**Kick-off: delta robot picking cell with conveyors**

Contract packers still hand-pack wrapped goods into cartons at the end of their lines. They can't staff it, and they want a delta picking cell that drops into the line.

**Work**
- 40 goods a minute, arriving at random. Each is turned to suit and laid within 3 mm, in layers from the carton floor up.
- Goods: flat-topped, at least 60 mm across, up to 80 mm high. 0.5 kg at full pace, and up to 3 kg at a slower one.
- Open cartons: 330 to 360 mm wide, up to 480 mm long, 10 kg filled, seven in the cell at once.

**Fit**
- The line hands over goods at 840 mm above the floor, and cartons at 410 mm, in and out.
- 400 V three-phase with neutral, 8 kW. Air at 6 bar.
- At most 5.0 m long, 2.0 m wide and 2.8 m high, with guards shut.
- At most 1,500 kg, for the customers' forklifts.
- The floor can't be drilled.

**Use**
- Dry hall, wiped down. No exposed grease above the goods.
- Staff need access from both long sides, but never to moving machinery (ISO 14119, EN 619). Neighbouring machines close the line's openings at both ends, and their guard signal must stop us.
- An operator must be able to restore a robot after a collision without tools.

**Business**
- 40 cells a year, mid-priced.
- We build packing lines. This volume pays for no hard tooling, and one small crew fits every cell.

---

## What 40 goods a minute asks

One pick may take 1.5 s. A robot that lifts 90 mm, crosses 650 mm and drops 500 mm, then returns, at 50 m/s² and 4 m/s, needs 2 × (0.24 + 0.21 + 0.08) = 1.1 s. Gripping and release add about 0.2 s, so one robot makes some 46 picks a minute on paper. That leaves little for missed picks or softened moves, so I hang two.

The load cases are 0.5 kg at 50 m/s² and 3 kg at a gentle pace.

## Two belts, two robots, one roof

| Choice | Taken | Alternative | Why it loses |
|---|---|---|---|
| Robots | two in line, 1,300 mm apart | one | almost no reserve at 40 a minute |
| Rods | 940 mm | 800 mm | at the carton's far side the cup stops 194 mm above the belt, against 10 mm |
| Reaching the carton floor | 170 mm fixed stem | telescopic centre shaft | sliding joints above the goods |
| Cabinet | hung on the outfeed end, from 1,360 mm up | on the floor alongside | 1,770 + 450 mm breaks the 2.0 m width |

The goods belt runs 245 mm in front of the robots' line and the carton belt 370 mm behind it. A 360 mm carton then ends at 550 mm, and the outermost 60 mm item is laid at 520 mm. The carton belt steps, so outer items are laid opposite the robot.

The camera hood stands 1,150 mm upstream of the first robot. At 0.29 m/s that gives 4 s to plan a pick. Its tunnel is 110 mm high.

## Reaching the bottom of a carton

Each shoulder lies 170 mm from the robot's centre, with 460 mm to the elbow. Each robot's cup hangs on a carbon stem, 232 mm below the platform's ball plane, so both lay all layers. At 0.6 kg and 50 m/s² the side load on the platform, taken at the cup's lip, is 30 N × 0.232 m = 7 N m. A short 62 mm tool would bring it down to 1.9 N m, but its cup would stop 180 mm above the carton belt at the far side.

Both robots have one arm over the carton belt. Turned round, the second would stop 36 mm above that belt at the far side, against 10 mm, and its cup would rise only 153 mm above the goods belt's middle, against 221 mm. One 80 mm item carried over another takes 160. Upstream and downstream the cup rises less, 161 mm at 150 mm from the robot, so such items must be picked within that distance.

## Torque at shoulder and wrist

- **Shoulder, needed:** platform, goods and half the rods weigh about 3.4 kg. If one arm carried them all, 3.4 × 60 × 0.46 = 94 N m. Arm and rotor add perhaps 40.
- **Shoulder, given:** a 1 kW servo through 31:1 gives 3.18 × 31 × 0.94 = 93 N m rated and 278 peak. Taper bearings in the reducer carry the arm directly.
- **Upper arm:** carbon tube, 50 mm outside and 44 inside. At peak torque, 278,000 / 4,900 mm³ = 57 MPa.
- **Wrist:** a 3 kg box 200 mm square has 0.02 kg m². At 100 rad/s² it needs 2 N m, and 0.32 × 15 × 0.9 gives 4.3.
- **Cup:** 47 mm inside the lip at 0.8 bar holds 139 N. With friction 0.5 and a margin of 2, 0.6 kg at 50 m/s² needs 2 × 0.6 × (9.8 + 100) = 132 N. 3 kg at 6 m/s² needs 131 N.

## Joints that come apart before they break

Closed rod ends would pass a crash into arms and gears. I use open cups on 20 mm hardened balls, with dry acetal liners. Springs draw each pair of rods together with about 90 N at each end. In a collision the cups jump off, and an operator pushes them back by hand. No grease is needed.

## A frame that may not be bolted down

Both long sides open and belts pass through the ends, so there is no room for full diagonals. The posts and main rails are 100 × 100 × 4 mm tube. Walls of 8 mm would add 10 kg/m over 19 m, about 190 kg, and use up most of the mass reserve, yet raise the sway frequency by a third at most, since it follows the root of the stiffness. I estimate sway at about 5.5 and 7 Hz, so the controller must shape moves to keep off both.

Welding can't place the robots. Each cradle of two beams, two ties and four pads is therefore welded first, then faced, drilled and reamed in one set-up. A round pin locates the base and a diamond pin clocks it.

## Moving cartons without trapping hands

Fourteen cleats stand 542 mm apart, which leaves 536 mm for a carton. Guides adjust from 402 to 300 mm. Belt and seven 10 kg cartons need about 80 kg × 9.8 × 0.3 × 0.072 m = 17 N m. The drum's pulley slips at 20 N m, which is 143 N at a cleat's tip on the drum.

## Materials and processes at 40 a year

| Pieces | Material | Process | What it asks of the shape |
|---|---|---|---|
| Frame, stands | S235 tube | saw, drill, weld, powder coat | mostly square cuts, vents in closed tubes |
| Cabinet, hood, guards | mostly DC01 sheet | laser, fold | open folds |
| Robot bases, drive housings, motor covers, elbows | A356 | sand cast, mill | draft, rounded inside corners |
| Arm hubs, platforms, bearing blocks | 6061-T6 | mill | mostly plain plate outlines |
| Rollers, shafts | S235 | turn, weld | crowned shells, bright bar |
| Ball studs | 420 stainless | turn, harden, grind | spanner flats on the collar |
| Panes | polycarbonate | rout | flat, wide holes |
| Wrist covers | PA12 | laser sinter | open shell, so the powder falls out |

Servos, reducers, gearmotors, belts, carbon tubes, guard locks, feet and electrical units are bought.

## Cables and hoses

A power trunk and a signal trunk run along the roof to each robot. Their sockets are M32 and M25, so they can't be swapped. The wrist lead and the vacuum hose follow one arm and its rods, with loops at the moving joints. The conveyors' and camera's cables climb inside a rear post, most of them after crossing under the carton belt.

## Keeping people out

Six doors each have a monitored 500 N lock at both free corners. A separate motion monitor stops a robot before its braking path leaves a 1,250 mm circle. The neighbours' guards have their own input on the safety relay.

Under bare sills an arm would reach through a 205 mm gap to the returning cleats, which pass about 255 mm behind the rear sill's face. Four screwed skirts of 3 mm sheet close this gap on both long sides. Behind a slit of up to 20 mm, ISO 13857 asks for 120 mm. The skirts end 12 mm above the floor, and 20 mm where they pass the levelling feet. Slots let them follow the floor 6 mm either way, and they come off for the forklift.

## Assembly and service

1. Weld, coat and level the frame.
2. Slide in the carton conveyor, then the goods conveyor.
3. Lift each robot until its pins enter the pads, and bolt it from above. Snap on rods and platform.
4. Fit hood, doors and cabinet.
5. Zero the arms against the blocks under each base.
6. Wherever the cell is set down to run, even on trial, first set the skirts to the floor and screw them on.

A 316 mm hatch on each robot lifts out between the roof beams, which are 330 mm apart, once the valve bracket above it is unscrewed.

## Check against the brief

| Target | Verdict |
|---|---|
| 40 a minute | to be tested: about 46 on paper for each robot |
| Within 3 mm | to be tested, because of sway |
| 0.5 kg; 3 kg slower | met by working: 0.6 kg at 50 m/s², 3 kg at 6 m/s²; torque at the envelope's edge to be tested |
| Turned to suit | met, 180° each way |
| Layers from the carton floor up | met by both robots, whose cups reach down to 10 mm above the belt at the far side, except near the sides of cartons with walls above about 230 mm |
| Goods 80 mm high | met, 110 mm tunnel; lift of 160 mm needed, 221 given opposite the robot and 161 at 150 mm to either side |
| Goods 60 mm across | the 50 mm cup leaves 5 mm a side; its grip on the buyer's wrapping is to be tested |
| Cartons 330–360 × 480 mm | met, 300–402 × 536 mm |
| Seven cartons of 10 kg | 17 of 20 N m on paper, at a friction of 0.3; to be tested |
| Belts at 840 and 410 mm | met, 840 and 409 mm, on levelling feet |
| 8 kW | 7.1 kW rated, 6.6 in motors and 0.5 at 24 V; the draw with losses is to be tested |
| 400 V with neutral, air at 6 bar | met, four-pole main switch and 6 bar regulator |
| 5.0 × 2.0 × 2.8 m | met, 4.33 × 1.77 × 2.45 m |
| 1,500 kg | about 1,200 kg estimated, to be weighed |
| No drilling | met, on levelling feet |
| No exposed grease | rod joints run dry and the shoulders have lip seals; the wrist gears' sealing is to be tested |
| Dry hall, wiped down | to be tested |
| Access from both long sides | met, three locked doors on each |
| Neighbours' guard signal | met, own input on the safety relay |
| Restored without tools | met for rods that have jumped off |
| ISO 14119, EN 619 | locks, skirts and slip hub provided, conformity to be tested |
| Mid-priced | not costed |
| No hard tooling | met: castings are poured in sand, and no other made piece needs its own mould or die |
| One small crew | not shown: hours per cell and the lifting gear for the robots have to be worked out |

**Weak spots, none of which I accept**

The model doesn't have these changes yet: it still has the 170 mm stems and the present roof, and it lacks the temporary screens.
- With a 30 mm item on the carton floor, each platform's hose hangs about 235 mm above the belt. Taller carton walls get in its way near the sides. How tall is the buyer's tallest carton? Each millimetre of wall above 230 asks for one more of stem, and beyond about 60 for a higher roof too, as the cup rises at most 221 mm above the goods belt's middle and one 80 mm item carried over another takes 160. Side load, and lift upstream and downstream of the robot, have to be worked out before that tool is released.
- Both ends are open until the line closes them. Until then the cell may run, even on trial, only behind temporary screens round both ends and their overhanging belts. These screens, still to be designed, are wired to the neighbours' guard input, which is never bridged. Their height, their distance from the belts and their footing on an undrilled floor have to be worked out.

design.py (build123d, millimetres) builds the pieces and their assembly, and ends with product, the parts list, where each made piece names the folder of its shop programs. Its other words: bodies: what moves as one, the first standing still; joins: how the copies of a body hold; joints: a tree, each at 0 in the pose drawn; stops: copies that meet at the end of a range; loops: pins that close a linkage; couples: gears, screws, belts and cables; springs: their two ends; cables: drawn only; order: each copy with the way it comes from, and how far; show: about six seconds of the product at work; yearly: how many are made in a year; spec: the ratings, loads, sizes and flows of such a product; drives: what moves each axis; tools: tool points with their payload. Part 1 of 6:

FILE: design.py
"""Twin delta picking cell: two four-axis delta robots over a product belt and a cleated carton conveyor."""

import functools
import math

from build123d import *


PITCH = {3: 0.5, 4: 0.7, 5: 0.8, 6: 1, 8: 1.25, 10: 1.5, 12: 1.75, 16: 2, 24: 3}  # ISO 261 coarse
CLEAR = {4: 4.5, 5: 5.5, 6: 6.6, 8: 9, 10: 11, 12: 13.5, 16: 17.5, 24: 26}  # ISO 273 medium
CLINCH = {4: (5.4, 7.9), 5: (6.4, 8.7)}  # self-clinching nuts: hole, body
RIVET_NUT = {5: (7, 13), 6: (9, 15), 10: (13, 22)}  # flush rivet nuts: hole, length
DIAMOND_LAND, DIAMOND_PLAY = 1, 0.02  # diamond locating pins: the width of each land, and the head's play in an H7 hole
EDGE_BREAK, NOTCH_L = 0.3, 40  # on sheet that a hand meets; the short sides of notches are drawn square
UP = (Align.CENTER, Align.CENTER, Align.MIN)
DOWN = (Align.CENTER, Align.CENTER, Align.MAX)


def polar(radius, count, start=0):
    turns = [math.radians(start + 360 * k / count) for k in range(count)]
    return [(radius * math.cos(a), radius * math.sin(a)) for a in turns]


def grid(width, height, x=0, y=0):
    return [(x + a * width / 2, y + b * height / 2) for a, b in ((-1, -1), (1, -1), (1, 1), (-1, 1))]


def threefold(points):
    return [tuple(Vector(p).rotate(Axis.Z, turn))[:2] for turn in (0, 120, 240) for p in points]


# Frame
LENGTH, WIDTH, HEIGHT = 2740, 1600, 2200
POST, POST_WALL, POST_FOOT = 100, 4, 120
POST_X, POST_Y = (LENGTH - POST) / 2, (WIDTH - POST) / 2
SPAN_X, SPAN_Y = LENGTH - 2 * POST, WIDTH - 2 * POST
CAP_T, FOOT_PLATE, FOOT_PLATE_T = 4, 200, 15
SILL_H, SILL_TOP = 50, 255
LOW_RAIL_Z, LOW_TIE_Z = 200, 145
DROP_FOOT, DROP_TOP, DROP_GAP = 110, 300, 444  # the low end rails dip under the carton belt's cleats
BEAM_W, BEAM_H, TIE_Y, BRACE_LEG = 80, 60, 300, 270  # roof layout
PAD_D, PAD_T, SLEEVE_D = 60, 20, 32  # the sleeve leaves room for a bolt hole 3 off its middle each way
PAD_DOWEL = 20  # two beams, two ties and four solid pads are welded into a cradle, then faced, drilled and reamed in one set-up
LEG, LEG_WALL, LEG_FOOT, PLUG_T = 40, 3, 72, 12
WELD_STRAY = 4  # holes and slots of what is screwed to a weldment let each screw stray so far
VENT_D = 6  # weld vent in each closed tube
TIE_HOLE, CARTON_BOLT_Z = 12, 283  # both conveyors are bolted to the frame, through holes that leave room for levelling
WIDE_WASHER_T, HEAVY_WASHER_T, SLOT_WASHER_T = 2, 4, 3  # a shim; DIN 6340 washers bridge wide holes and slots
U_BOLT_SPAN, U_BOLT_L, TIE_PLATE, TIE_PLATE_T = 49, 175, (90, 40), 5
STAY_W, STAY_T, STAY_FOOT, STAY_SCREWS, STAY_SCREW_Z = 80, 4, 74, (-20, 20), 40
# Skirts close the gap under the sills. A slit of up to 20 asks for 120 behind it (ISO 13857), and the cleats return 255 behind the rear sill's face
SKIRT_T, SKIRT_SLIT, SKIRT_TOP, SKIRT_SCREWS = 3, 12, 248, (100, 650, 1200)
SKIRT_L, SKIRT_PLAY = LENGTH / 2 - 1, 6  # slots let each skirt follow the floor so far either way
SKIRT_FOOT_GAP, SKIRT_NOTCH = 9, (106, 8)  # round a levelling foot's plate, and over its base

# Robots
ROBOTS = [(-650, 90), (650, 90)]  # x, and the heading of the first arm; over the carton belt it gives the most depth there and the most lift over the goods
CABLE_ARM = [0, 0]  # the rear arm carries the wrist's leads
SHOULDER_Z, SHOULDER_R = 1865, 170
ARM_REACH, ARM_DROP = 460, 35
ROD_LENGTH, BALL_GAP, BALL_D, PLATFORM_R = 940, 100, 20, 60
ELBOW_R = SHOULDER_R + ARM_REACH
PLATFORM_DROP = ARM_DROP + math.sqrt(ROD_LENGTH**2 - (ELBOW_R - PLATFORM_R) ** 2)
# The controller keeps each platform inside a circle of 1100. One arm alone past 74 would carry it into the guards, so the motion monitor
# stops the cell before its braking path leaves a circle of 1250, where the platform's edge is still 95 from the doors
ARM_RANGE, WRIST_RANGE = (-40, 90), (-180, 180)

# Robot base; z = 0 is the face that the drives hang from
MOUNT_Z = HEIGHT - BEAM_H - PAD_T
DRIVE_TOP = 87
BASE_H = MOUNT_Z - SHOULDER_Z - DRIVE_TOP
BASE_R, BASE_RING_H, BASE_FOOT_R, BASE_WALL, BASE_FLOOR = 275, 65, 180, 9, 14
EAR_R, EAR_W, EAR_T = 320, 120, 50
MOUNT_SQUARE = 410
MOUNT_DOWELS = [(side * MOUNT_SQUARE / 2, -side * (MOUNT_SQUARE / 2 + PAD_DOWEL)) for side in (-1, 1)]  # a round pin locates the base on its welded cradle, and a diamond pin clocks it
COLUMN = [(60, 58), (222, 58), (222, 132), (160, 205), (60, 205)]  # the hollow column over each drive
DRIVE_BOLTS = grid(72, 48, 156, 112)
DRIVE_DOWELS = [(156, 88), (156, 136)]
ZERO_ANGLE, ZERO_FACE, ZERO_BACK, ZERO_W = 42, (40, 54), 146, 48  # each hub is raised against a block to set its zero; it is also the upper stop
ZERO_BOLTS, ZERO_DOWEL = [(162, -15), (162, 15)], (162, 0)
DRIVE_LEAD_HOLE, LEAD_HOLE_D = (145, 170), 36
SPOT_D, SPOT_DEPTH = 18, 2
BELLY_HOLE_D, BELLY_SCREWS = 60, polar(112, 3, 60)
BOARD_SIZE, BOARD_T, BOARD_HOLES, BOARD_LIFT = (110, 80), 1.6, grid(98, 68), 35
BASE_EARTH = (-80, 0)
BOARD_SUPPLY, BOARD_BRAKES, BOARD_BUTTONS = (0, -31), [(28, 31), (0, 31), (-28, 31)], [(28, -14), (0, -14), (-28, -14)]  # its sockets
LID_D, LID_T, LID_SEAT_D, LID_SEAT, LID_SCREWS = 536, 3, 537, 4, polar(250, 6, 20)
HATCH_D, HATCH_OPENING, HATCH_SCREWS = 316, 270, polar(146, 6)  # it lifts out between the roof beams
HATCH_GASKET_T, HATCH_GASKET_SET = 4, 2.5  # closed-cell EPDM sponge, soft enough to seal the thin hatch between its screws
LID_SOCKETS, LID_GROMMET, GROMMET_D = [(-45, -95), (45, -95)], (0, 110), 12
POWER_SHELL, SIGNAL_SHELL = 32, 25  # neither trunk's plug fits the other's socket
LID_HEADING = 270  # on both robots the hose comes up on the ejector's side
BELLY_R, BELLY_H, BELLY_FLOOR, BELLY_RIM, BELLY_TAP = 80, 147, 8, 4, 13
BELLY_GROMMET, BELLY_GRIP, BELLY_GROMMET_X = 9, 5.2, BELLY_R - 5.6
BELLY_BUTTONS, BUTTON_HOLE, BELLY_EXITS, BELLY_EXIT_Z = polar(32, 3, 60), 12.5, (-38, -16), -24
BELLY_DRAFT, BELLY_SOCKET = 2, 16  # M16 x 1.5 for the socket of the wrist's lead

# Shoulder drive; z runs along the shoulder axis from the arm's plane
HUB_D, HUB_W = 84, 54
OUTPUT_D, OUTPUT_L, OUTPUT_PILOT, OUTPUT_BOLTS, OUTPUT_DOWEL = 80, 16, 40, polar(31.5, 6, 30), (-31.5, 0)  # size 110 flange reducer
REDUCER_D, REDUCER_NOSE, REDUCER_FLANGE_D, REDUCER_FLANGE_T, REDUCER_TAIL = 110, 12, 145, 8, 87
REDUCER_BOLTS = polar(67.5, 8, 22.5)
ARM_RATIO, ARM_MOTOR_NM, GEAR_YIELD, SERVO_RPM = 31, 3.18, 0.94, 3000
DRIVE_FACE = HUB_W / 2 + OUTPUT_L + REDUCER_NOSE + REDUCER_FLANGE_T
RING_D, RING_T, RING_BOSS_D, RING_H, SEAL_D, SEAL_W, RING_THROAT = 152, 12, 116, 25, 100, 10, 92
HOUSING_L, HOUSING_W, HOUSING_H, HOUSING_R, HOUSING_DIP, HOUSING_WALL = 148, 168, 210, 32, 21, 14
HOUSING_ROOM = (156, 186, 58, 27)  # width, height, corner and dip of the room at the open end
COVER_SCREWS = grid(132, 174, 0, -HOUSING_DIP)
COVER_W, COVER_H, COVER_R, COVER_L, COVER_WALL, COVER_FLANGE, COVER_DRAFT, COVER_ROUND = 140, 160, 50, 122, 6, 8, 3.5, 28
COVER_SPOT_D, COVER_SPOT_DEPTH, COVER_TAP = 10, 1.5, 14  # spot faces under the screws' heads, and the thread in the housing
COVER_CROWN, COVER_CORE_DRAFT = 4, 2.6  # the wall thins toward the crown
GASKET_T, GASKET_SET = 2, 1.6
SERVO, SERVO_PILOT, SERVO_SHAFT, SERVO_BOLTS = 80, 70, 19, polar(45, 4, 45)  # 80 frame servo
STATOR_L, BRAKE_L, ENCODER_L = 104, 36, 28

# Upper arm; x runs out from the shoulder axis
TUBE_D, TUBE_BORE, GLUE_GAP = 50, 44, 0.2
HUB_NECK, TUBE_FROM, TUBE_TO, SPIGOT_L, SPIGOT_BORE = 50, 58, 385, 45, 34
HUB_PILOT_H, HUB_SINK, HUB_POCKET_D, HUB_POCKET = 4, 30, 40, 36
ARM_PIN_D, ARM_PIN_L, ARM_PIN_IN = 4, 8, 6  # a pin in each spigot and a notch in each end of the tube keep the elbow's bar parallel to the shoulder
ELBOW_ROWS = [(0, 0, 25.5, 25.5), (22, -2, 24, 25.5), (44, -11, 20, 25), (62, -23, 14, 24), (75, -33, 8, 23)]  # x, middle, half height, half width
BAR_D, STUD_STAND, STUD_THREAD, STUD_NECK, STUD_COLLAR, STUD_FLATS = 24, 20, 16, 7, 16, 13
BAR_L, STUD_TAP = BALL_GAP - 2 * STUD_STAND, STUD_THREAD + 3

# Forearm
ROD_D, ROD_BORE, ROD_OFFSET = 16, 13, 4
SOCKET_D, SOCKET_NECK, SOCKET_L, SOCKET_SPIGOT, SOCKET_BACK, SOCKET_EYE = 30, 12, 60, 24, 7, 14
# The open cups lift off their balls by hand or in a crash; the liner's straight mouth takes the rod's thrust, and pressing halves its play
LINER_D, LINER_FROM, LINER_TO, LINER_PRESS, BALL_PLAY, SOCKET_MOUTH = 23, -2.5, 8.5, 0.08, 0.16, 3
LEAD_D, ROD_TIES = 6, (170, 460, 730)
ARM_TIES = [(130, 90), (240, 45), (345, 0)]  # x, and the turn that brings the leads from the side of the arm to its top
ARM_EYES, ROD_EYE = [(-9, 28), (9, 28)], 12
ANCHOR_X, ANCHOR_H, ANCHOR_SEAT = 48, 6, 7.5
SPRING_D, SPRING_WIRE, SPRING_COILS, SPRING_FREE = 12, 2, 24, 66  # 90 N as fitted, 140 N at the rods' widest swing
SPRING_L = BALL_GAP + 2 * ROD_OFFSET - 2 * (ANCHOR_SEAT + ANCHOR_H)

# Platform and wrist; z = 0 is the plane of the balls
PLATFORM_T, PLATFORM_BAR, PLATFORM_BORE = 20, 20, 47
WRIST_EAR_TURN = 20
WRIST_BOLTS, WRIST_COVER_SCREWS = polar(30, 4, 45), polar(48, 3, WRIST_EAR_TURN)
WRIST_GEAR, WRIST_GEAR_L, WRIST_MOTOR, WRIST_MOTOR_L = 52, 36, 40, 64
PLUG_THREAD, PLUG_D, PLUG_CORD = 15, 18, (40, 0, 20)  # M15 x 1 coupling at both ends of the wrist's lead, and where the cord leaves its grip
WRIST_MOTOR_BOLTS = polar(23, 2, 45)
WRIST_RATIO, WRIST_MOTOR_NM = 15, 0.32
WRIST_COVER, WRIST_COVER_R, WRIST_COVER_H, WRIST_COVER_WALL = 60, 13, 108, 2.5
WRIST_SOCKET_Z, COUPLING_FLATS = WRIST_COVER_H - WRIST_GEAR_L, 19  # the motor's socket reaches through the cover, so the plug's coupling nut stands free for a spanner
FLANGE_D, FLANGE_FACE = 40, -14  # the reducer's own output, on a crossed roller bearing
PORT_TAP, FITTING_TUBE = 6, (21, 0, 13)  # M5 vacuum ports, and the mouth of an elbow fitting
TOOL_BOLTS, TOOL_DOWEL, TOOL_PILOT = polar(15.75, 4, 45), (15.75, 0), 20  # ISO 9409-1-31.5-4-M5
# The cup gives 10 and holds 139 N at 0.8 bar of vacuum: with a margin of 2, goods of 0.6 kg at 50 m/s2, or the robot's rated 3 kg at 6 m/s2
HOLDER_D, HOLDER_T, CUP_D, CUP_H = 44, 14, 50, 34
# Each robot's cup hangs on a bonded carbon stem that reaches the carton's floor from wall to wall
STEM_L, STEM_D, STEM_BORE, STEM_SPIGOT, STEM_TIP_L, STEM_WAY = 170, 20, 16, 24, 16, 5

# Doors and end guard
PANE_W, PANE_H, PANE_T, PANE_GAP = 794, 1830, 8, 28
DOOR_Z, POLE_Y, POLE_D, POLE_WALL, POLE_L = 1177, 792, 25, 2, 1832
POLES = [(-1245, 1), (-404, 1), (1245, -1)]  # x, and the way that the pane points
DOOR_SWINGS = {-1: (90, 90, 78), 1: (90, 90, 90)}  # front and rear; the third stops short of the pendant
STOP_ARM = [(0, 0), (-12, 0), (-23, -14), (-23, -78), (-16, -78), (-16, -62), (-7, -26), (0, -14)]  # along the pane and outward; it passes beside the pivot's screws
STOP_ARM_T, STOP_ARM_Z, STOP_EYE, STOP_TOUCH = 10, 35, 35, (-16, -71)
PEG_D, PEG_H, BUFFER_D, BUFFER_H, BUFFER_BORE = 14, 42, 18, 20, 13.6
LUG_T, LUG_W, LUG_SCREW, LUG_ROWS = 6, 40, 52, (-818, 0, 818)
WASHER_T, PANE_HOLE = 1.6, 8  # M6; the wide holes let the panes grow 1 mm each way
HANDLE_D, HANDLE_L, HANDLE_X, HANDLE_ROWS, SPACER_D, SPACER_L, HANDLE_SEAT = 32, 1570, 765, (-631, 0, 631), 20, 44, 4
HANDLE_THREAD = 21
PIVOT_W, PIVOT_L, PIVOT_H, PIVOT_FLOOR, PIVOT_SCREWS = 36, 86, 20, 4, (30, 56)
POLE_SHIMS, POLE_SHIM_T = 2, 2  # none to four on the pole's top take up the welded opening's 4 each way, and leave 1 of end play
# Each door is locked and watched at both free corners; one-way screws hold the coded armatures through the pane (ISO 14119)
CATCH_X, CATCH, CATCH_SCREWS = 760, (60, 36, 36), ((-20, 26), (20, 26))
STRIKE, STRIKE_T, STRIKE_SCREWS = (60, 30), 8, ((-20, 0), (20, 0))
STRIKES = [(CATCH_X, end * (PANE_H / 2 - 17)) for end in (-1, 1)]
STRIKE_HOLES = [(x + dx, y + dy) for x, y in STRIKES for dx, dy in STRIKE_SCREWS]
END_PANE_W, END_PANE_Z, END_PANE_X = 1370, (1470, 2085), -1358
END_TABS_Y, END_TABS_Z, TAB_REACH = (-430, 430), (1500, 1858), 40
PANE_CLAMP, END_PANE_HOLE = (40, 40, 8), 6 + 2 * WELD_STRAY

# Product belt
BELT_Y, BELT_TOP, BELT_W, BELT_T = -245, 840, 410, 2
RAIL_W, RAIL_H, RAIL_WALL, RAIL_GAP = 40, 80, 3, 430
IDLER_X, DRIVE_X, BLOCK_NOSE, BLOCK_TAIL = -2165, 1885, 50, 50
TONGUE, TONGUE_L, TONGUE_SCREW_X, TONGUE_HOLE = (70, 30, 4), 60, (13, 47), 10  # it enters any tube of EN 10219, and is drawn against the wall beside the belt
ROLLER_D, ROLLER_WALL, ROLLER_L = 76, 3, 420
ROLLER_CROWN, DRUM_CROWN = 0.4, 0.6  # the outer thirds taper by so much a side and keep the belts in the middle
ROLLER_Z = BELT_TOP - BELT_T - ROLLER_D / 2
RAIL_L = DRIVE_X - IDLER_X - 2 * BLOCK_TAIL
BED_T, BED_LIP, BED_GAP, BED_SETBACK = 2, 30, 10, 26
BED_L = (RAIL_L - BED_GAP - BED_SETBACK) / 2
BELT_STANDS, BELT_TIE_Z = (-1665, -130, 1405), 325
PACKER_T = BELT_STANDS[-1] - LEG / 2 - LENGTH / 2
SHAFT_D, JOURNAL_D, BEARING_D, BEARING_W, IDLER_BEARING_W = 25, 20, 47, 18, 14  # self-aligning 2204 on the live shafts, 6204 in the idler
# The ring that turns is pressed (k5, N7) and the other slides (H7, g6); two rings locate one bearing of each live shaft, and the other floats
JOURNAL_SEAT, HUB_SEAT_D, SEAT_D, JOURNAL_FREE = JOURNAL_D + 0.01, BEARING_D - 0.02, BEARING_D + 0.02, JOURNAL_D - 0.02
LOCATING_T = 1
SEAT_DEPTH = BEARING_W + 2 * LOCATING_T + 0.2
TAKE_UP, TAKE_UP_DEPTH, TAKE_UP_SCREW_L = (-32, 24), 30, 80  # the idler's travel, 1.4 % of the centres
IDLER_SHAFT_L, IDLER_SHOULDER_Y, IDLER_FLOAT = 484, 194, 0.3
DISC_T, HUB_L = 6, 24
KEY_W, KEY_L, KEY_DEPTH = 6, 22, 3.5  # DIN 6885
PLATE_T, GEARMOTOR, GEARMOTOR_BOLTS, GEARMOTOR_SHAFT, GEARMOTOR_RPM, GEARMOTOR_NM = 6, 104, grid(85, 85), 15, 70, 22
BELT_PITCH, PULLEY_W, SMALL_TEETH, LARGE_TEETH = 8, 31, 22, 44  # HTD 8M
BELT_MOTOR = (0, -124)  # from the drive roller's axis
MOTOR_SLOT = 8  # each gearmotor slides to take its toothed belt and tension it
TORQUE_PIN, TORQUE_ARM_T = (10, 20), 3  # each encoder rides on its shaft; its slotted arm slides on a shoulder screw, 2 each way across and 6 along
BELT_GUARD, BELT_GUARD_AT, GUARD_T = (170, 236, 51), (-20, -78), 1.5
BELT_PLATE_SCREWS, BELT_GUARD_POSTS = [(-36, -26), (-36, 26)], [(-85, 10), (50, -140)]

# Carton conveyor
CARTON_Y, CARTON_TOP, CARTON_W, SIDE_T = 370, 409, 440, 8
DRUM_D, DRUM_WALL = 140, 4
DRUM_X = (-1590, 1975)
DRUM_Z = CARTON_TOP - BELT_T - DRUM_D / 2
SIDE_H, SIDE_OVER = DRUM_D + 2 * BELT_T, 70
CARTON_BED_L = (DRUM_X[1] - DRUM_X[0] - 2 * 80 - BED_GAP) / 2
CLEATS, CLEAT_W, CLEAT_H, CLEAT_T, CLEAT_FIRST = 14, 350, 68, 6, -1335
# The return run is open below, so dropped goods fall to the floor, and belt and ties or gearmotor are a hand's 100 apart (ISO 13854)
STRIP, STRIP_X, STRIP_INSET = (35, 5), (DRUM_X[0] + 90, DRUM_X[1] - 140), 2  # the return run lies on its bare edges
STRIP_LEAD = (50, 5)  # length and angle of the lead-in, whose mouth stays under the 5 of EN 619
# The drum pulley slips at 143 N on a cleat that comes round the drum; the belt and seven cartons of 10 kg take 17 N m
SLIP_NM, SLIP_D, SLIP_SEAT_D, SLIP_WEB = 20, 45, 35, (12, 18)
STOP_BOX, STOP_BOX_X, STOP_BOX_EAR, STOP_BOX_SCREWS = (72, 72, 62), 1700, 4, [(-45, 0), (45, 0)]  # over the carton discharge, on the product belt's rear rail
BAR_BEND = 4  # radius of a flat bar's bend, in thicknesses
CARTON_STANDS, CARTON_LEG_TOP = (-1137, 90, 1540), 330
FLANGE_BLOCK, FLANGE_BLOCK_T, BLOCK_SLOTS, BLOCK_SLOT = (140, 100), 23, grid(72, 76), 45  # the tail drum's travel, 1.3 % of the centres
TAIL_SCREWS = [(x - BLOCK_SLOT / 2 + 5, y) for x, y in BLOCK_SLOTS]
HEAD_SCREWS = [(x + math.copysign(BLOCK_SLOT / 2, x), y) for x, y in BLOCK_SLOTS]
JACK_X, JACK_L, JACK_LUG = 90, 80, (24, 40, 12)
GUIDE_X, GUIDE_Z, GUIDE_H, GUIDE_T, GUIDE_FLARE = (-1060, 2040), 476, 40, 8, (170, 10)  # length and angle of the flared entry
# Nuts on studs set the guides from 402 down to 300 apart; for cartons narrower than the cleats they are raised in their slots
GUIDE_STUD_L, GUIDE_LIFT, NUT_H = 80, 26, 6.8  # M8
GUIDE_POST_T, GUIDE_SLOT = 5, 14  # the slot lets each stud stray 3 each way
GUIDE_POSTS, GUIDE_POST, GUIDE_POST_FOOT, PHOTOCELL_X, PHOTOCELL_Z = (-1030, 350, 1735), (40, 134), 380, -900, 434
CARTON_MOTOR, CARTON_PLATE_T = (-96, -227), 10  # from the drum's axis
CARTON_GUARD, CARTON_GUARD_AT, GUARD_POST_H = (280, 358, 51), (-55, -109), 50
WINDOW_PLAY = 2  # the motor plate closes round the flange block, and the guard's rim stands on it all round
CARTON_PLATE_SCREWS, CARTON_GUARD_POSTS = grid(70, 80, -135, -10), [(-135, -10), (50, -200)]

# Camera hood
HOOD_X, HOOD_L, HOOD_W, HOOD_H, HOOD_T, HOOD_FOOT, TUNNEL_H = -1798, 420, 440, 910, 1.5, 28, 110
HOOD_SCREWS, LIGHT_SCREWS, LIGHT_Z = (-150, 150), (-130, 130), 330
HOOD_TOP_T = 4  # it carries the camera
HOOD_SEAM = 1  # between the halves of each end
CAMERA_X, CAMERA, CAMERA_Z, LENS_HOLE = 12, (44, 44, 60), 46, 42
CAMERA_POST, CAMERA_SCREWS, CAMERA_POST_SCREWS = (22, 56, 116), (61, 91), (-16, 16)

# Roof fittings
BRACKET_L, BRACKET_H, BRACKET_FOOT, BRACKET_T, BRACKET_SCREW_X = 800, 106, 40, 2.5, 24
EJECTOR_SCREWS = [(-40, 50), (40, 50)]
DUCT_X, DUCT_Y, DUCT_W, DUCT_H, DUCT_T = (-500, 1300), 520, 130, 40, 2
DUCT_SCREWS = [ROBOTS[0][0] + MOUNT_SQUARE / 2, ROBOTS[1][0] + MOUNT_SQUARE / 2]

# Cabinet; x runs out from the posts, z up from its floor
CABINET_D, CABINET_H, CABINET_T, CABINET_LIP = 450, 840, 2, 30
CABINET_Z = HEIGHT - CABINET_H
CABINET_BOLTS = grid(2 * POST_Y, 720, 0, CABINET_H / 2)
CABINET_HOLE = 18  # the holes take up the welded frame's 4 each way
SCREEN, SCREEN_AT, SCREEN_CUT, SCREEN_SCREWS = (400, 310), (228, 318), (364, 274), grid(320, 294)
VENT, VENT_AT, VENT_CUT, VENT_SCREWS = 180, (240, 607), 150, grid(166, 166)
STOP_AT, PANEL_HOLE = (52, 100), 22.5
SELECTORS = [(228, 130), (288, 130), (331, 130), (374, 130)]
BUTTONS = [(256, 76), (315, 76), (374, 76)]
ISOLATOR_AT, OUTLET_AT, AIR_UNIT_AT, AIR_UNIT_SCREWS = (240, 240), (240, 620), (90, 240), [(-40, 0), (40, 0)]  # rear end
BEACON_AT, BEACON_STUD = (50, -730), 16
ENTRY_TOP, ENTRY_CUT, ENTRY_SCREWS = (80, DUCT_Y), (36, 200), (-115, 115)
ENTRY_WAYS = [-84 + 24 * k for k in range(8)]
PENDANT_HOLE, CABLE_HOLE_D = (-660, 44), 24  # in the back wall
POST_INLETS, POST_OUTLETS = (190, 250), (1700, 1760)  # the field cables rise inside the rear post
FLOOR_RUN, FLOOR_RUN_END = 60, 690  # height at which they pass under the cleats, and y where they rise
SERVICE_W, SERVICE_GAP, SERVICE_FACE, SERVICE_FLANGE, SERVICE_SWING = 795, 2, CABINET_D - 8, 16, 120  # two doors between the end panels
# Two stiles and a mullion complete the lips to a frame round each door. The doors' flanges lie in their gutters, which caps close above and below
GUTTER_X, STILE_Y, MULLION_Y, STILE_PLAY = 418, (735, 761), (38, 13), 0.5  # the gutters' back; y of the free edge and of the web
STILE_CAP, STILE_CAP_SCREW = (64, 20, 3), 13  # length, leg and wall of the angle
FOAM, FOAM_SET, FOAM_ROW, FOAM_COLUMNS = (15, 4.5), 3, 404, (26, 747)
HINGE_D, HINGE_L, HINGE_PIN, HINGE_DOG, HINGE_ROWS = 16, 40, (8, 30), (115, 8), (140, 700)  # a dog's angle and height on each half make the stop
HINGE_RIB = (9, 6)  # each half is welded on by a rib: its reach from the axis, and its width
LATCH_AT, LATCH_SLIDE, LATCH_SCREWS = (320, 365), 26, [(0, -22), (0, 48)]
BACKPLATE, BACKPLATE_T, BACKPLATE_GAP, BACKPLATE_SCREWS = (1300, 680), 2.5, 20, grid(1040, 640)
DRIVE_ROW, BREAKER_ROW, RAIL_ROW, UNIT_EARS = 170, -20, -170, 92
ARM_DRIVES = [-560 + 80 * k for k in range(6)]
WRIST_DRIVES, INVERTERS, COMPUTER_Y, FILTER_Y = [-80, -20], [60, 150], 270, 380
BRANCHES = [*ARM_DRIVES, *WRIST_DRIVES, *INVERTERS, COMPUTER_Y]  # a breaker under each drive; the last is the power supply's
DIN_RAIL_L, DIN_SCREWS = 1160, (-560, 0, 560)  # EN 60715, 35 x 7.5
DIN_UNITS = {"Buffer module": [-515], "Controller": [-395], "Field module": [-260], "Safety relay": [-180], "Power supply": [-100], "Fuse module": [-20], "Contactor": [55, 120], "Breaker": [200], "Terminal row": [400]}
MONITOR_Y = 380  # on the breakers' rail
EARTH_STUDS = {"cabinet": (260, 420), "cover": (-300, 0), "post": 290, "conveyors": 1480}
PENDANT, PENDANT_AT, HOLDER_Z = (160, 250, 52), (1335, 1084), 1110


def tap_drill(d):
    return round(d - PITCH[d], 1)


def pilot_depth(d, depth):
    return depth + 3 * PITCH[d]


def drilled(d, depth):
    """A blind hole with the drill's point, down from each active location."""
    point = d / 2 / math.tan(math.radians(70))
    Cylinder(d / 2, depth, align=DOWN, mode=Mode.SUBTRACT)
    with Locations((0, 0, -depth)):
        Cone(0, d / 2, point, align=DOWN, mode=Mode.SUBTRACT)


def tapped(d, depth):
    drilled(tap_drill(d), pilot_depth(d, depth))
    bored(d, depth)


def bored(d, depth):
    Cylinder(d / 2, depth, align=DOWN, mode=Mode.SUBTRACT)


def slotted(d, stray, t, turn=0):
    """A slot through sheet on z = 0 at each active location, in which a screw may stray so far each way."""
    with BuildSketch(mode=Mode.PRIVATE) as slot:
        SlotCenterToCenter(2 * stray, CLEAR[d], rotation=turn)
    add(extrude(slot.sketch, amount=t, mode=Mode.PRIVATE), mode=Mode.SUBTRACT)


def on(points, z):
    return Locations(*[(x, y, z) for x, y in points])


def under(points, z):
    return Locations(*[Pos(x, y, z) * Rot(180, 0, 0) for x, y in points])


def facing(point, way, x=None):
    """A place whose z points the given way."""
    return Plane(origin=point, z_dir=way, x_dir=x).location


def turned(outline):
    """The section of a round piece about z, from (radius, z) corners."""
    with BuildSketch(Plane.XZ) as section:
        with BuildLine():
            Polyline(outline, close=True)
        make_face()
    return section.sketch


def rounded(width, height, radius, z, y=0):
    with BuildSketch(Plane.XY.offset(z)) as section:
        with Locations((0, y)):
            RectangleRounded(width, height, radius)
    return section.sketch


def hollow_edges(body):
    """The inside corners of a casting."""
    normals = {edge: [] for edge in body.edges()}
    for face in body.faces():
        for edge in face.edges():
            normals[edge].append(face.normal_at(edge.position_at(0.5)))
    creases = {edge: pair for edge, pair in normals.items() if len(pair) == 2 and pair[0].get_angle(pair[1]) > 8}
    return [edge for edge, (a, b) in creases.items() if body.is_inside(edge.position_at(0.5) + (a - b).normalized() * 0.3)]


def fold_section(line, t, plane):
    """The section of sheet t thick that is folded along a middle line, with an inside radius of t."""
    line = [Vector(p) for p in line]
    ways = [(b - a).normalized() for a, b in zip(line, line[1:])]
    normals = [Vector(-w.Y, w.X) for w in ways]
    mitres = [normals[0], *[(a + b) / (1 + a.dot(b)) for a, b in zip(normals, normals[1:])], normals[-1]]
    with BuildSketch(plane) as section:
        with BuildLine():
            Polyline(*[p + m * t / 2 for p, m in zip(line, mitres)], *[p - m * t / 2 for p, m in zip(line, mitres)][::-1], close=True)
        make_face()
        for p, m, a, b in zip(line[1:], mitres[1:], ways, ways[1:]):
            inward = math.copysign(t / 2, a.cross(b).Z)
            for side, radius in ((1, t), (-1, 2 * t)):
                fillet(section.vertices().sort_by_distance(p + m * side * inward)[0], radius)
    return section.sketch


def channel_line(width, depth, t):
    return [(-(width - t) / 2, depth), (-(width - t) / 2, t / 2), ((width - t) / 2, t / 2), ((width - t) / 2, depth)]


def box_tube(width, height, wall, length, holes=(), vent=True):
    """Hollow section EN 10219 along x, about its middle. holes: (place, diameter), through one wall."""
    with BuildPart() as tube:
        with BuildSketch(Plane.YZ):
            RectangleRounded(width, height, 2 * wall)
            RectangleRounded(width - 2 * wall, height - 2 * wall, wall, mode=Mode.SUBTRACT)
        extrude(amount=length / 2, both=True)
        for place, d in [*holes, *[(vent_place(height), VENT_D)] * vent]:
            with Locations(place):
                bored(d, wall + 1)
    return tube.part


def flared_bar(width, t, length, lead, angle):
    """Flat bar along x from the corner of its one bend; its lead-in turns toward +z."""
    with BuildPart() as bar:
        with BuildLine(Plane.XZ):
            FilletPolyline((length, 0), (0, 0), *polar(lead, 1, 180 - angle), radius=BAR_BEND * t)
        with BuildSketch(Plane.YZ.offset(length)):
            Rectangle(width, t)
        sweep()
    return bar.part


def vent_place(height):
    return facing((0, 0, -height / 2), (0, 0, -1))


def plate(width, height, t, corner, holes=()):
    """A flat piece on z = 0. holes: (points, diameter)."""
    with BuildPart() as piece:
        with BuildSketch():
            RectangleRounded(width, height, corner) if corner else Rectangle(width, height)
            for points, d in holes:
                with Locations(*points):
                    Circle(d / 2, mode=Mode.SUBTRACT)
        extrude(amount=t)
    return piece.part


def brushed(blank, t, edge):
    """Sheet that is too large for the tumbler is brushed, which breaks both edges of its outline; edge = 0 gives it as the laser leaves it."""
    with BuildPart() as piece:
        add(blank)
        if edge:
            holes = [line for face in piece.faces() for wire in face.inner_wires() for line in wire.edges()]
            cut_faces = [face for face in piece.faces() if any(abs(line.length - t) < 0.01 for line in face.edges())]
            chamfer([line for face in cut_faces for line in face.edges() if line.length > NOTCH_L and line not in holes], edge)
    return piece.part


# Standard parts: the origin is on the face that bears on the work


@functools.cache
def cap_screw(d, length):  # ISO 4762
    head, key = {4: (7, 3), 5: (8.5, 4), 6: (10, 5), 8: (13, 6), 10: (16, 8), 12: (18, 10)}[d]
    with BuildPart() as screw:
        revolve(turned([(0, -length), (d / 2, -length), (d / 2, 0), (head / 2, 0), (head / 2, 0.9 * d), (head / 2 - 0.1 * d, d), (0, d)]), Axis.Z)
        with BuildSketch(Plane.XY.offset(d)):
            RegularPolygon(key / 2, 6, major_radius=False)
        extrude(amount=-0.55 * d, mode=Mode.SUBTRACT)
    return screw.part


@functools.cache
def button_screw(d, length):  # ISO 7380
    head, high, key = {4: (7.6, 2.2, 2.5), 5: (9.5, 2.75, 3), 6: (10.5, 3.3, 4), 8: (14, 4.4, 5)}[d]
    with BuildPart() as screw:
        revolve(turned([(0, -length), (d / 2, -length), (d / 2, 0), (head / 2, 0), (head / 2, 0.2 * high), (0.4 * head, 0.65 * high), (0.26 * head, high), (0, high)]), Axis.Z)
        with BuildSketch(Plane.XY.offset(high)):
            RegularPolygon(key / 2, 6, major_radius=False)
        extrude(amount=-0.6 * high, mode=Mode.SUBTRACT)
    return screw.part


@functools.cache
def hex_bolt(d, length, flats, height):  # ISO 4017
    with BuildPart() as bolt:
        with BuildSketch():
            RegularPolygon(flats / 2, 6, major_radius=False)
        extrude(amount=height)
        Cylinder(d / 2, length, align=DOWN)
    return bolt.part


@functools.cache
def set_screw(d, length):  # ISO 4026
    with BuildPart() as screw:
        revolve(turned([(0, -length), (0.35 * d, -length), (d / 2, 0.15 * d - length), (d / 2, 0), (0, 0)]), Axis.Z)
        with BuildSketch():
            RegularPolygon(d / 4, 6, major_radius=False)
        extrude(amount=-0.45 * d, mode=Mode.SUBTRACT)
    return screw.part


@functools.cache
def dowel(d, length):  # ISO 2338
    with BuildPart() as pin:
        Cylinder(d / 2, length, align=UP)
        chamfer(pin.edges().filter_by(GeomType.CIRCLE), d / 10)
    return pin.part


def diamond_pin(d, shank, head):
    """The round shank is pressed in up to z = 0. The head's two lands lie on y, so it clocks a flange and leaves the distance from the pilot free."""
    r, land = (d - DIAMOND_PLAY) / 2, DIAMOND_LAND / 2
    waist = land + r * math.tan(math.radians(30))
    with BuildPart() as pin:
        revolve(turned([(0, -shank), (0.4 * d, -shank), (d / 2, 0.1 * d - shank), (d / 2, 0), (r, 0), (r, head - 1), (r - 0.6, head), (0, head)]), Axis.Z)
        with BuildSketch():
            Circle(d)
            Polygon((waist, 0), (land, r), (-land, r), (-waist, 0), (-land, -r), (land, -r), align=None, mode=Mode.SUBTRACT)
        extrude(amount=head, mode=Mode.SUBTRACT)
    return pin.part


@functools.cache
def nut(d, flats, height):
    with BuildPart() as piece:
        with BuildSketch():
            RegularPolygon(flats / 2, 6, major_radius=False)
            Circle(d / 2, mode=Mode.SUBTRACT)
        extrude(amount=height)
    return piece.part


def clinch_nut(d):
    hole, body = CLINCH[d]
    with BuildPart() as piece:
        revolve(turned([(d / 2, -0.9), (hole / 2, -0.9), (hole / 2, 0), (body / 2, 0), (body / 2, 2), (d / 2, 2)]), Axis.Z)
    return piece.part


def rivet_nut(d):  # drawn without the collar that setting folds behind the wall
    hole, length = RIVET_NUT[d]
    neck, thread = 0.6 * d, 1.25 * d - length
    with BuildPart() as piece:
        revolve(turned([(neck, 0), (hole / 2, 0), (hole / 2, -length), (d / 2, -length), (d / 2, thread), (neck, thread)]), Axis.Z)
    return piece.part


@functools.cache
def ring(outer, bore, height):
    with BuildPart() as piece:
        Cylinder(outer / 2, height, align=UP)
        Hole(bore / 2)
    return piece.part


@functools.cache
def standoff(d, flats, height, stud):
    with BuildPart() as piece:
        with BuildSketch():
            RegularPolygon(flats / 2, 6, major_radius=False)
        extrude(amount=height)
        Cylinder(d / 2, stud, align=DOWN)
        with Locations((0, 0, height)):
            bored(d, 2.5 * d)
    return piece.part


def lip_seal(shaft, outer, width):  # DIN 3760; the spring side faces +z
    r, R = shaft / 2, outer / 2
    with BuildPart() as seal:
        revolve(turned([(r + 0.8, 0), (R, 0), (R, width), (R - 1.4, width), (R - 1.4, 2), (r + 2.2, 2), (r + 2.2, width - 1), (r + 0.8, width - 1), (r, width - 2.5)]), Axis.Z)
    return seal.part


def grommet(hole, t, bore):
    r = hole / 2
    with BuildPart() as piece:
        revolve(turned([(bore / 2, -2), (r + 1, -2), (r + 1, 0), (r, 0), (r, t), (r + 3, t), (r + 2, t + 2.5), (bore / 2, t + 2.5)]), Axis.Z)
    return piece.part


def cable_tie(bore, eyes):
    with BuildPart() as tie:
        with BuildSketch():
            Circle(bore / 2 + 1)
            with Locations(*eyes):
                Circle(LEAD_D / 2 + 1.6)
                Circle(LEAD_D / 2 + 0.4, mode=Mode.SUBTRACT)
            Circle(bore / 2, mode=Mode.SUBTRACT)
        extrude(amount=2.5, both=True)
    return tie.part


# Robot base


def base_outside():
    ring_z = BASE_H - BASE_RING_H
    with BuildPart() as body:
        revolve(turned([(0, 0), (BASE_FOOT_R, 0), (BASE_R - 7, ring_z), (BASE_R - 1.5, ring_z), (BASE_R, BASE_H), (0, BASE_H)]), Axis.Z)
        extrude(base_columns(0, 0), amount=ring_z + 6, taper=-2)
        extrude(base_ears(), amount=-EAR_T, taper=2)
        fillet(hollow_edges(body.part), 8)
    return body.part


def base_ears():
    with BuildSketch(Plane.XY.offset(BASE_H)) as ears:
        with PolarLocations(EAR_R - EAR_W / 2, 4, 45):
            RectangleRounded(EAR_W, EAR_W, 36)
    return ears.sketch


def base_columns(wall, z):
    with BuildSketch() as column:
        Polygon(*COLUMN, align=None)
        fillet(column.vertices(), 24)
        if wall:
            offset(amount=-wall)
    with BuildSketch(Plane.XY.offset(z)) as columns:
        with PolarLocations(0, 3):
            add(column.sketch)
    return columns.sketch


def base_room():
    ring_z, r = BASE_H - BASE_RING_H, BASE_R - 17
    with BuildPart() as room:
        revolve(turned([(0, BASE_FLOOR), (BASE_FOOT_R, BASE_FLOOR), (r - 1, ring_z + 2), (r + 1, BASE_H + 6), (0, BASE_H + 6)]), Axis.Z)
        extrude(base_columns(BASE_WALL, BASE_FLOOR), amount=ring_z, taper=-2)
        fillet(room.faces().sort_by(Axis.Z)[0].edges(), 4)
        with on(LID_SCREWS, 60):
            Cone(15, 11, BASE_H - 53, align=UP, mode=Mode.SUBTRACT)
    return room.part


def make_robot_base():
    with BuildPart() as base:
        add(base_outside())
        add(base_room(), mode=Mode.SUBTRACT)
        with Locations((0, 0, BASE_H)):
            bored(LID_SEAT_D, LID_SEAT)
        with on(LID_SCREWS, BASE_H - LID_SEAT):
            tapped(5, 12)
        with on(grid(MOUNT_SQUARE, MOUNT_SQUARE), BASE_H):
            bored(12, 34)
            bored(tap_drill(12), EAR_T)
        with on(MOUNT_DOWELS, BASE_H):
            drilled(7.8, 13)
            bored(7.98, 10)
        for points, d in BASE_FLOOR_HOLES:
            with on(points, BASE_FLOOR + 1):
                bored(d, BASE_FLOOR + 2)
        with on(FLOOR_BOLTS, BASE_FLOOR + 4):
            bored(SPOT_D, SPOT_DEPTH + 4)
    return base.part


FLOOR_BOLTS = threefold(DRIVE_BOLTS + ZERO_BOLTS)
BASE_FLOOR_HOLES = [(FLOOR_BOLTS, CLEAR[8]), (threefold([*DRIVE_DOWELS, ZERO_DOWEL]), 8.05), (threefold([DRIVE_LEAD_HOLE]), LEAD_HOLE_D),
                    ([(0, 0)], BELLY_HOLE_D), (BELLY_SCREWS, CLEAR[5]), ([*BOARD_HOLES, BASE_EARTH], 4)]


def zero_outline():
    """x runs out from the robot's middle and y up from the shoulder axis; the slanted face meets the hub's neck."""
    low, high = (Vector(x, HUB_W / 2).rotate(Axis.Z, ZERO_ANGLE) + (SHOULDER_R, 0) for x in ZERO_FACE)
    with BuildSketch() as outline:
        Polygon((ZERO_BACK, DRIVE_TOP), (ZERO_BACK, low.Y), low, high, (high.X, DRIVE_TOP), align=None)
    return outline.sketch


def on_zero_block(points):
    return [facing((x, DRIVE_TOP, y), (0, 1, 0)) for x, y in points]


def make_zero_block():
    with BuildPart() as block:
        extrude(zero_outline(), amount=ZERO_W / 2, both=True)
        with Locations(*on_zero_block(ZERO_BOLTS)):
            tapped(8, 16)
        with Locations(*on_zero_block([ZERO_DOWEL])):
            drilled(7.8, 13)
            bored(7.98, 10)
    return block.part


def disc(d, t, holes):
    with BuildPart() as piece:
        with BuildSketch():
            Circle(d / 2)
            for points, size in holes:
                with Locations(*points):
                    Circle(size / 2, mode=Mode.SUBTRACT)
        extrude(amount=t)
    return piece.part


def make_base_lid():
    return disc(LID_D, LID_T, [([(0, 0)], HATCH_OPENING), (LID_SCREWS, CLEAR[5]), (HATCH_SCREWS, CLINCH[5][0])])


def make_hatch_gasket():
    return disc(HATCH_D, HATCH_GASKET_T, [([(0, 0)], HATCH_OPENING), (HATCH_SCREWS, CLEAR[5])])


def make_base_hatch():
    return disc(HATCH_D, LID_T, [(HATCH_SCREWS, CLEAR[5]), (LID_SOCKETS[:1], POWER_SHELL + 0.4), (LID_SOCKETS[1:], SIGNAL_SHELL + 0.4), ([LID_GROMMET], GROMMET_D)])


def make_earth_lug():
    with BuildPart() as lug:
        with BuildSketch():
            SlotCenterPoint((0, 5), (0, 0), 9)
            Circle(2.15, mode=Mode.SUBTRACT)
        extrude(amount=1.5)
        with Locations((0, 14, 0)):
            Box(5, 10, 5, align=UP)
    return lug.part


def belly_outline(inradius, corner):
    with BuildSketch() as outline:
        RegularPolygon(inradius, 3, major_radius=False, rotation=60)
        fillet(outline.vertices(), corner)
    return outline.sketch


def belly_body(rim=0, floor=0, draft=BELLY_DRAFT):
    with BuildPart() as body:
        extrude(belly_outline(BELLY_R - rim, 34 - rim), amount=floor - BELLY_H, taper=draft)
        fillet(body.edges().group_by(Axis.Z)[0], 22 - floor)
    return body.part


def belly_room():  # the wall thickens toward the floor
    with BuildPart() as room:
        add(belly_body(BELLY_RIM, BELLY_FLOOR, 3))
        with on(BELLY_SCREWS, 0):
            Cone(11, 12, 24, align=DOWN, mode=Mode.SUBTRACT)
    return room.part


BELLY_HOSE_HOLE = facing((BELLY_R + 1, BELLY_EXITS[1], BELLY_EXIT_Z), (1, 0, 0))
BELLY_SOCKET_AT = Pos(BELLY_R, BELLY_EXITS[0], 0) * Rot(0, BELLY_DRAFT, 0) * facing((0, 0, BELLY_EXIT_Z), (1, 0, 0), (0, -1, -1))


def make_belly_cover():
    with BuildPart() as cover:
        add(belly_body())
        add(belly_room(), mode=Mode.SUBTRACT)
        with on(BELLY_SCREWS, 0):
            tapped(5, BELLY_TAP)
        with under(BELLY_BUTTONS, -BELLY_H):
            bored(BUTTON_HOLE, BELLY_FLOOR + 1)
        with Locations(BELLY_HOSE_HOLE):
            bored(BELLY_GROMMET, 10)
        with Locations(BELLY_SOCKET_AT):
            bored(BELLY_SOCKET, 10)
    return cover.part


def make_brake_board():
    return plate(*BOARD_SIZE, BOARD_T, 3, [(BOARD_HOLES, 4.3)])


def make_release_button():
    with BuildPart() as button:
        revolve(turned([(0, -22), (6, -22), (6, 0), (8.5, 0), (8.5, 2), (5, 2), (5, 4), (0, 4)]), Axis.Z)
    return button.part


def trunk_socket(shell):
    r = shell / 2
    with BuildPart() as socket:
        revolve(turned([(0, -22), (r, -22), (r, 0), (r + 7, 0), (r + 7, 4), (r + 2, 4), (r + 2, 20), (r - 3, 20), (r - 3, 8), (0, 8)]), Axis.Z)
    return socket.part


def trunk_plug(shell):
    r = shell / 2
    with BuildPart() as plug:
        revolve(turned([(r + 2, 6), (r + 6, 6), (r + 6, 28), (r + 1, 30), (r - 1, 52), (10, 60), (0, 60), (0, 20), (r + 2, 20)]), Axis.Z)
    return plug.part


def make_wrist_socket():
    with BuildPart() as socket:
        revolve(turned([(0, -10), (BELLY_SOCKET / 2, -10), (BELLY_SOCKET / 2, 0), (10, 0), (10, 3), (PLUG_THREAD / 2, 3), (PLUG_THREAD / 2, 13), (0, 13)]), Axis.Z)
    return socket.part


def make_wrist_plug():  # z = 0 is the foot of the socket's thread
    reach, _, high = PLUG_CORD
    with BuildPart() as plug:
        revolve(turned([(PLUG_THREAD / 2, 1), (PLUG_D / 2, 1), (PLUG_D / 2, high + 7), (PLUG_D / 2 - 2, high + 9), (0, high + 9), (0, 10), (PLUG_THREAD / 2, 10)]), Axis.Z)
        with BuildSketch(Plane.XY.offset(1)):
            RegularPolygon(COUPLING_FLATS / 2, 6, major_radius=False)
            Circle(PLUG_THREAD / 2, mode=Mode.SUBTRACT)
        extrude(amount=9)
        with Locations(facing((0, 0, high), (1, 0, 0))):
            Cylinder(6.5, reach - 14, align=UP)
            with Locations((0, 0, reach - 14)):
                Cone(6, 4, 14, align=UP)
    return plug.part


# Shoulder drive; x points to the robot's middle, y up, z along the shoulder axis


def on_housing(points):
    """Holes of the base's floor, as they meet the housing's top pad."""
    return [facing((SHOULDER_R - x, DRIVE_TOP, y - DRIVE_FACE), (0, 1, 0)) for x, y in points]


def housing_outside():
    with BuildPart() as body:
        loft([rounded(RING_D + 2, RING_D + 2, 72, 0), rounded(HOUSING_W - 6, HOUSING_H - 6, HOUSING_R + 4, 38, -HOUSING_DIP),
              rounded(HOUSING_W, HOUSING_H, HOUSING_R, HOUSING_L, -HOUSING_DIP)], ruled=True)
        extrude(housing_pad(), amount=DRIVE_TOP - 40, dir=(0, 1, 0))
        fillet(hollow_edges(body.part), 5)
    return body.part


def housing_pad():
    with BuildSketch(Plane.XZ.offset(-40)) as pad:
        Polygon((-36, 10), (62, 10), (65, HOUSING_L), (-39, HOUSING_L), align=None)
    return pad.sketch


def housing_room():
    width, height, corner, dip = HOUSING_ROOM
    with BuildPart() as room:
        loft([rounded(124, 124, 60, HOUSING_WALL), rounded(width - 6, height - 8, corner, 46, -dip), rounded(width, height, corner, HOUSING_L + 4, -dip)], ruled=True)
        fillet(room.faces().sort_by(Axis.Z)[0].edges(), 4)
    return room.part


def make_drive_housing():
    with BuildPart() as housing:
        add(housing_outside())
        add(housing_room(), mode=Mode.SUBTRACT)
        with under([(0, 0)], 0):
            bored(REDUCER_D, HOUSING_WALL + 0.5)
            Cone(REDUCER_D / 2 - 0.1, REDUCER_D / 2 + 0.8, 0.9, align=DOWN, mode=Mode.SUBTRACT)
        with under(REDUCER_BOLTS, 0):
            tapped(5, 12)
        with on(COVER_SCREWS, HOUSING_L):
            tapped(5, COVER_TAP)
        with Locations(*on_housing(DRIVE_BOLTS)):
            tapped(8, 15)
        with Locations(*on_housing(DRIVE_DOWELS)):
            drilled(7.8, 13)
            bored(7.98, 10)
        with Locations(*on_housing([DRIVE_LEAD_HOLE])):
            bored(LEAD_HOLE_D, 42)
    return housing.part

def cover_body(wall=0, crown=0, draft=COVER_DRAFT):
    with BuildPart() as body:
        extrude(rounded(COVER_W - 2 * wall, COVER_H - 2 * wall, COVER_R - wall, 0), amount=COVER_L - crown, taper=draft)
        fillet(body.edges().group_by(Axis.Z)[-1], COVER_ROUND - crown)
    return body.part


def cover_outside():
    with BuildPart() as cover:
        add(cover_body())
        extrude(rounded(HOUSING_W, HOUSING_H, HOUSING_R, 0, -HOUSING_DIP), amount=COVER_FLANGE, taper=COVER_DRAFT)
        fillet(cover.faces().filter_by(Plane.XY).sort_by(Axis.Z)[1].inner_wires()[0].edges(), 3)
    return cover.part


def make_motor_cover():
    with BuildPart() as cover:
        add(cover_outside())
        add(cover_body(COVER_WALL, COVER_CROWN, COVER_CORE_DRAFT), mode=Mode.SUBTRACT)
        with on(COVER_SCREWS, COVER_FLANGE):
            bored(COVER_SPOT_D, COVER_SPOT_DEPTH)
            bored(CLEAR[5], COVER_FLANGE)
    return cover.part


def make_cover_gasket():
    width, height, corner, dip = HOUSING_ROOM
    with BuildPart() as gasket:
        extrude(rounded(HOUSING_W, HOUSING_H, HOUSING_R, 0, -HOUSING_DIP), amount=GASKET_T)
        extrude(rounded(width, height, corner, 0, -dip), amount=GASKET_T, mode=Mode.SUBTRACT)
        with on(COVER_SCREWS, GASKET_T):
            bored(CLEAR[5], GASKET_T)
    return gasket.part


# z = 0 lies on the reducer's flange, and +z points to the arm
RING_OUTSIDE = [(RING_BOSS_D / 2 - 2, RING_H), (RING_BOSS_D / 2, RING_H - 2), (RING_BOSS_D / 2, RING_T), (RING_D / 2 - 2, RING_T), (RING_D / 2, RING_T - 2), (RING_D / 2, 0)]
RING_SEAT = [(SEAL_D / 2 + 0.6, RING_H), (SEAL_D / 2, RING_H - 1), (SEAL_D / 2, RING_H - SEAL_W - 0.4), (RING_THROAT / 2, RING_H - SEAL_W - 0.4), (RING_THROAT / 2, REDUCER_NOSE + 0.4)]
RING_RECESS = [(REDUCER_D / 2 + 0.6, 0), (REDUCER_D / 2 + 0.03, 0.6), (REDUCER_D / 2 + 0.03, REDUCER_NOSE + 0.4)]


def make_seal_ring():
    with BuildPart() as piece:
        revolve(turned([*RING_OUTSIDE, *RING_RECESS, *RING_SEAT[::-1]]), Axis.Z)
        with on(REDUCER_BOLTS, RING_T):
            bored(CLEAR[5], RING_T)
    return piece.part


def make_reducer_case():  # z = 0 is the housing's face
    r, front = REDUCER_D / 2 - 0.02, -REDUCER_FLANGE_T - REDUCER_NOSE
    with BuildPart() as case:
        revolve(turned([(46, front), (r - 0.5, front), (r, front + 0.5), (r, -REDUCER_FLANGE_T), (REDUCER_FLANGE_D / 2, -REDUCER_FLANGE_T), (REDUCER_FLANGE_D / 2, 0),
                        (r, 0), (r, 16), (r - 1, 17), (r - 1, REDUCER_TAIL), (SERVO_PILOT / 2 + 0.02, REDUCER_TAIL), (SERVO_PILOT / 2 + 0.02, REDUCER_TAIL - 5),
                        (24, REDUCER_TAIL - 5), (24, 58), (20.05, 58), (20.05, 44), (42.05, 44), (42.05, 4), (46, 4)]), Axis.Z)
        with on(REDUCER_BOLTS, 0):
            bored(CLEAR[5], REDUCER_FLANGE_T)
        with on(SERVO_BOLTS, REDUCER_TAIL):
            bored(6, 16)
    return case.part


def make_reducer_output():  # flange and planet carrier on their taper bearings
    front = -REDUCER_FLANGE_T - REDUCER_NOSE
    face = front - OUTPUT_L
    with BuildPart() as output:
        revolve(turned([(0, face + 6), (OUTPUT_PILOT / 2, face + 6), (OUTPUT_PILOT / 2, face), (OUTPUT_D / 2 - 1, face), (OUTPUT_D / 2, face + 1), (OUTPUT_D / 2, front),
                        (45.95, front), (45.95, 3.95), (42, 3.95), (42, 43.5), (8.5, 43.5), (8.5, 14), (0, 14)]), Axis.Z)
        with under(OUTPUT_BOLTS, face):
            bored(6, 14)
        with under([(-OUTPUT_DOWEL[0], 0)], face):
            bored(6, 7)
    return output.part


def make_reducer_sun():  # sun pinion with a keyed bore for the motor's shaft
    with BuildPart() as sun:
        revolve(turned([(0, 16), (8, 16), (8, 44.05), (20, 44.05), (20, REDUCER_TAIL - 8), (SERVO_SHAFT / 2, REDUCER_TAIL - 8), (SERVO_SHAFT / 2, 52), (0, 52)]), Axis.Z)
        with Locations((SERVO_SHAFT / 2, 0, 52)):
            Box(5.6, 6, 30, align=UP, mode=Mode.SUBTRACT)
    return sun.part


def make_arm_motor():  # z = 0 is the flange
    with BuildPart() as motor:
        extrude(rounded(SERVO, SERVO, 8, 0), amount=8)
        with BuildSketch(Plane.XY.offset(8)):
            Rectangle(SERVO, SERVO)
            with Locations(*grid(SERVO, SERVO)):
                RectangleRounded(31, 31, 7, mode=Mode.SUBTRACT)
        extrude(amount=STATOR_L - 8)
        Cylinder(SERVO_PILOT / 2, 3, align=DOWN)
        with Locations((12, SERVO / 2 + 9, 86)):
            Box(16, 18, 32)
        with on(SERVO_BOLTS, 8):
            bored(CLEAR[6], 8)
        with Locations((0, 0, STATOR_L)):
            bored(SERVO_SHAFT + 1.1, STATOR_L + 3)
        with Locations((0, 0, STATOR_L - 14)):
            bored(45, STATOR_L - 30)
    return motor.part


def make_arm_rotor():
    r, end = SERVO_SHAFT / 2, STATOR_L + BRAKE_L
    with BuildPart() as rotor:
        revolve(turned([(0, -35), (r, -35), (r, -3), (r + 0.5, -3), (r + 0.5, 16.1), (22, 16.1), (22, STATOR_L - 14.1), (r + 0.5, STATOR_L - 14.1), (r + 0.5, STATOR_L + 8),
                        (27, STATOR_L + 8), (27, STATOR_L + 12), (7, STATOR_L + 12), (7, end + 8), (15, end + 8), (15, end + 10), (0, end + 10)]), Axis.Z)
        with Locations((r, 0, -33)):
            Box(5, 6, 24, align=UP)
    return rotor.part


def make_arm_brake():
    with BuildPart() as brake:
        revolve(turned([(29, 0), (37, 0), (37, BRAKE_L), (8, BRAKE_L), (8, 12.3), (29, 12.3)]), Axis.Z)
        with Locations((22, 40, BRAKE_L / 2)):
            Box(8, 32, 14)
    return brake.part


def make_arm_encoder():
    with BuildPart() as encoder:
        revolve(turned([(18, 0), (34, 0), (34, ENCODER_L - 3), (31, ENCODER_L), (0, ENCODER_L), (0, 11), (18, 11)]), Axis.Z)
        with Locations((15, 40, ENCODER_L / 2)):
            Box(14, 30, 20)
        with Locations((28, 49, ENCODER_L / 2)):
            Box(22, 12, 20)
    return encoder.part


# Upper arm; x points out, y up, z away from the drive


def hub_outline():
    with BuildSketch() as outline:
        Circle(HUB_D / 2)
        with Locations((HUB_NECK / 2, 0)):
            Rectangle(HUB_NECK, HUB_W)
        fillet(outline.vertices().filter_by_position(Axis.X, 20, 40), 12)
    return outline.sketch


HUB_PIN, ELBOW_PIN = (facing((x, -(TUBE_BORE - GLUE_GAP) / 2, 0), (0, -1, 0)) for x in (TUBE_FROM + ARM_PIN_IN, -ARM_PIN_IN))


def make_arm_hub():
    with BuildPart() as hub:
        extrude(hub_outline(), amount=HUB_W / 2, both=True)
        with Locations((0, 0, -HUB_W / 2)):
            Cylinder(OUTPUT_PILOT / 2 - 0.02, HUB_PILOT_H, align=DOWN)
        with Locations(facing((HUB_NECK, 0, 0), (1, 0, 0))):
            Cylinder(TUBE_D / 2, TUBE_FROM - HUB_NECK, align=UP)
            Cylinder((TUBE_BORE - GLUE_GAP) / 2, TUBE_FROM - HUB_NECK + SPIGOT_L, align=UP)
        chamfer([hub.edges().filter_by(GeomType.CIRCLE).sort_by(Axis.Z)[0], hub.faces().sort_by(Axis.X)[-1].edge()], 0.8)
        with Locations(facing((TUBE_FROM + SPIGOT_L, 0, 0), (1, 0, 0))):
            bored(SPIGOT_BORE, SPIGOT_L + 10)
        with Locations((0, 0, HUB_W / 2)):
            bored(HUB_POCKET_D, HUB_POCKET)
        with on(OUTPUT_BOLTS, HUB_W / 2):
            bored(11, HUB_SINK)
            bored(CLEAR[6], HUB_W)
        with under([OUTPUT_DOWEL], -HUB_W / 2):
            drilled(5.8, 11)
            bored(5.98, 8)
        with Locations(HUB_PIN):
            bored(ARM_PIN_D - 0.02, ARM_PIN_L)
    return hub.part


def make_arm_tube():
    length = TUBE_TO - TUBE_FROM
    with BuildPart() as tube:
        add(ring(TUBE_D, TUBE_BORE, length))
        with BuildSketch(Plane.YZ):
            with Locations((0, 0), (0, length)):
                SlotCenterToCenter(2 * ARM_PIN_IN + 1, ARM_PIN_D + 0.05, rotation=90)
        extrude(amount=TUBE_D, mode=Mode.SUBTRACT)
    return tube.part


ELBOW_BAR = (ARM_REACH - TUBE_TO, -ARM_DROP)
ELBOW_STUDS = [facing((*ELBOW_BAR, side * BAR_L / 2), (0, 0, side)) for side in (-1, 1)]
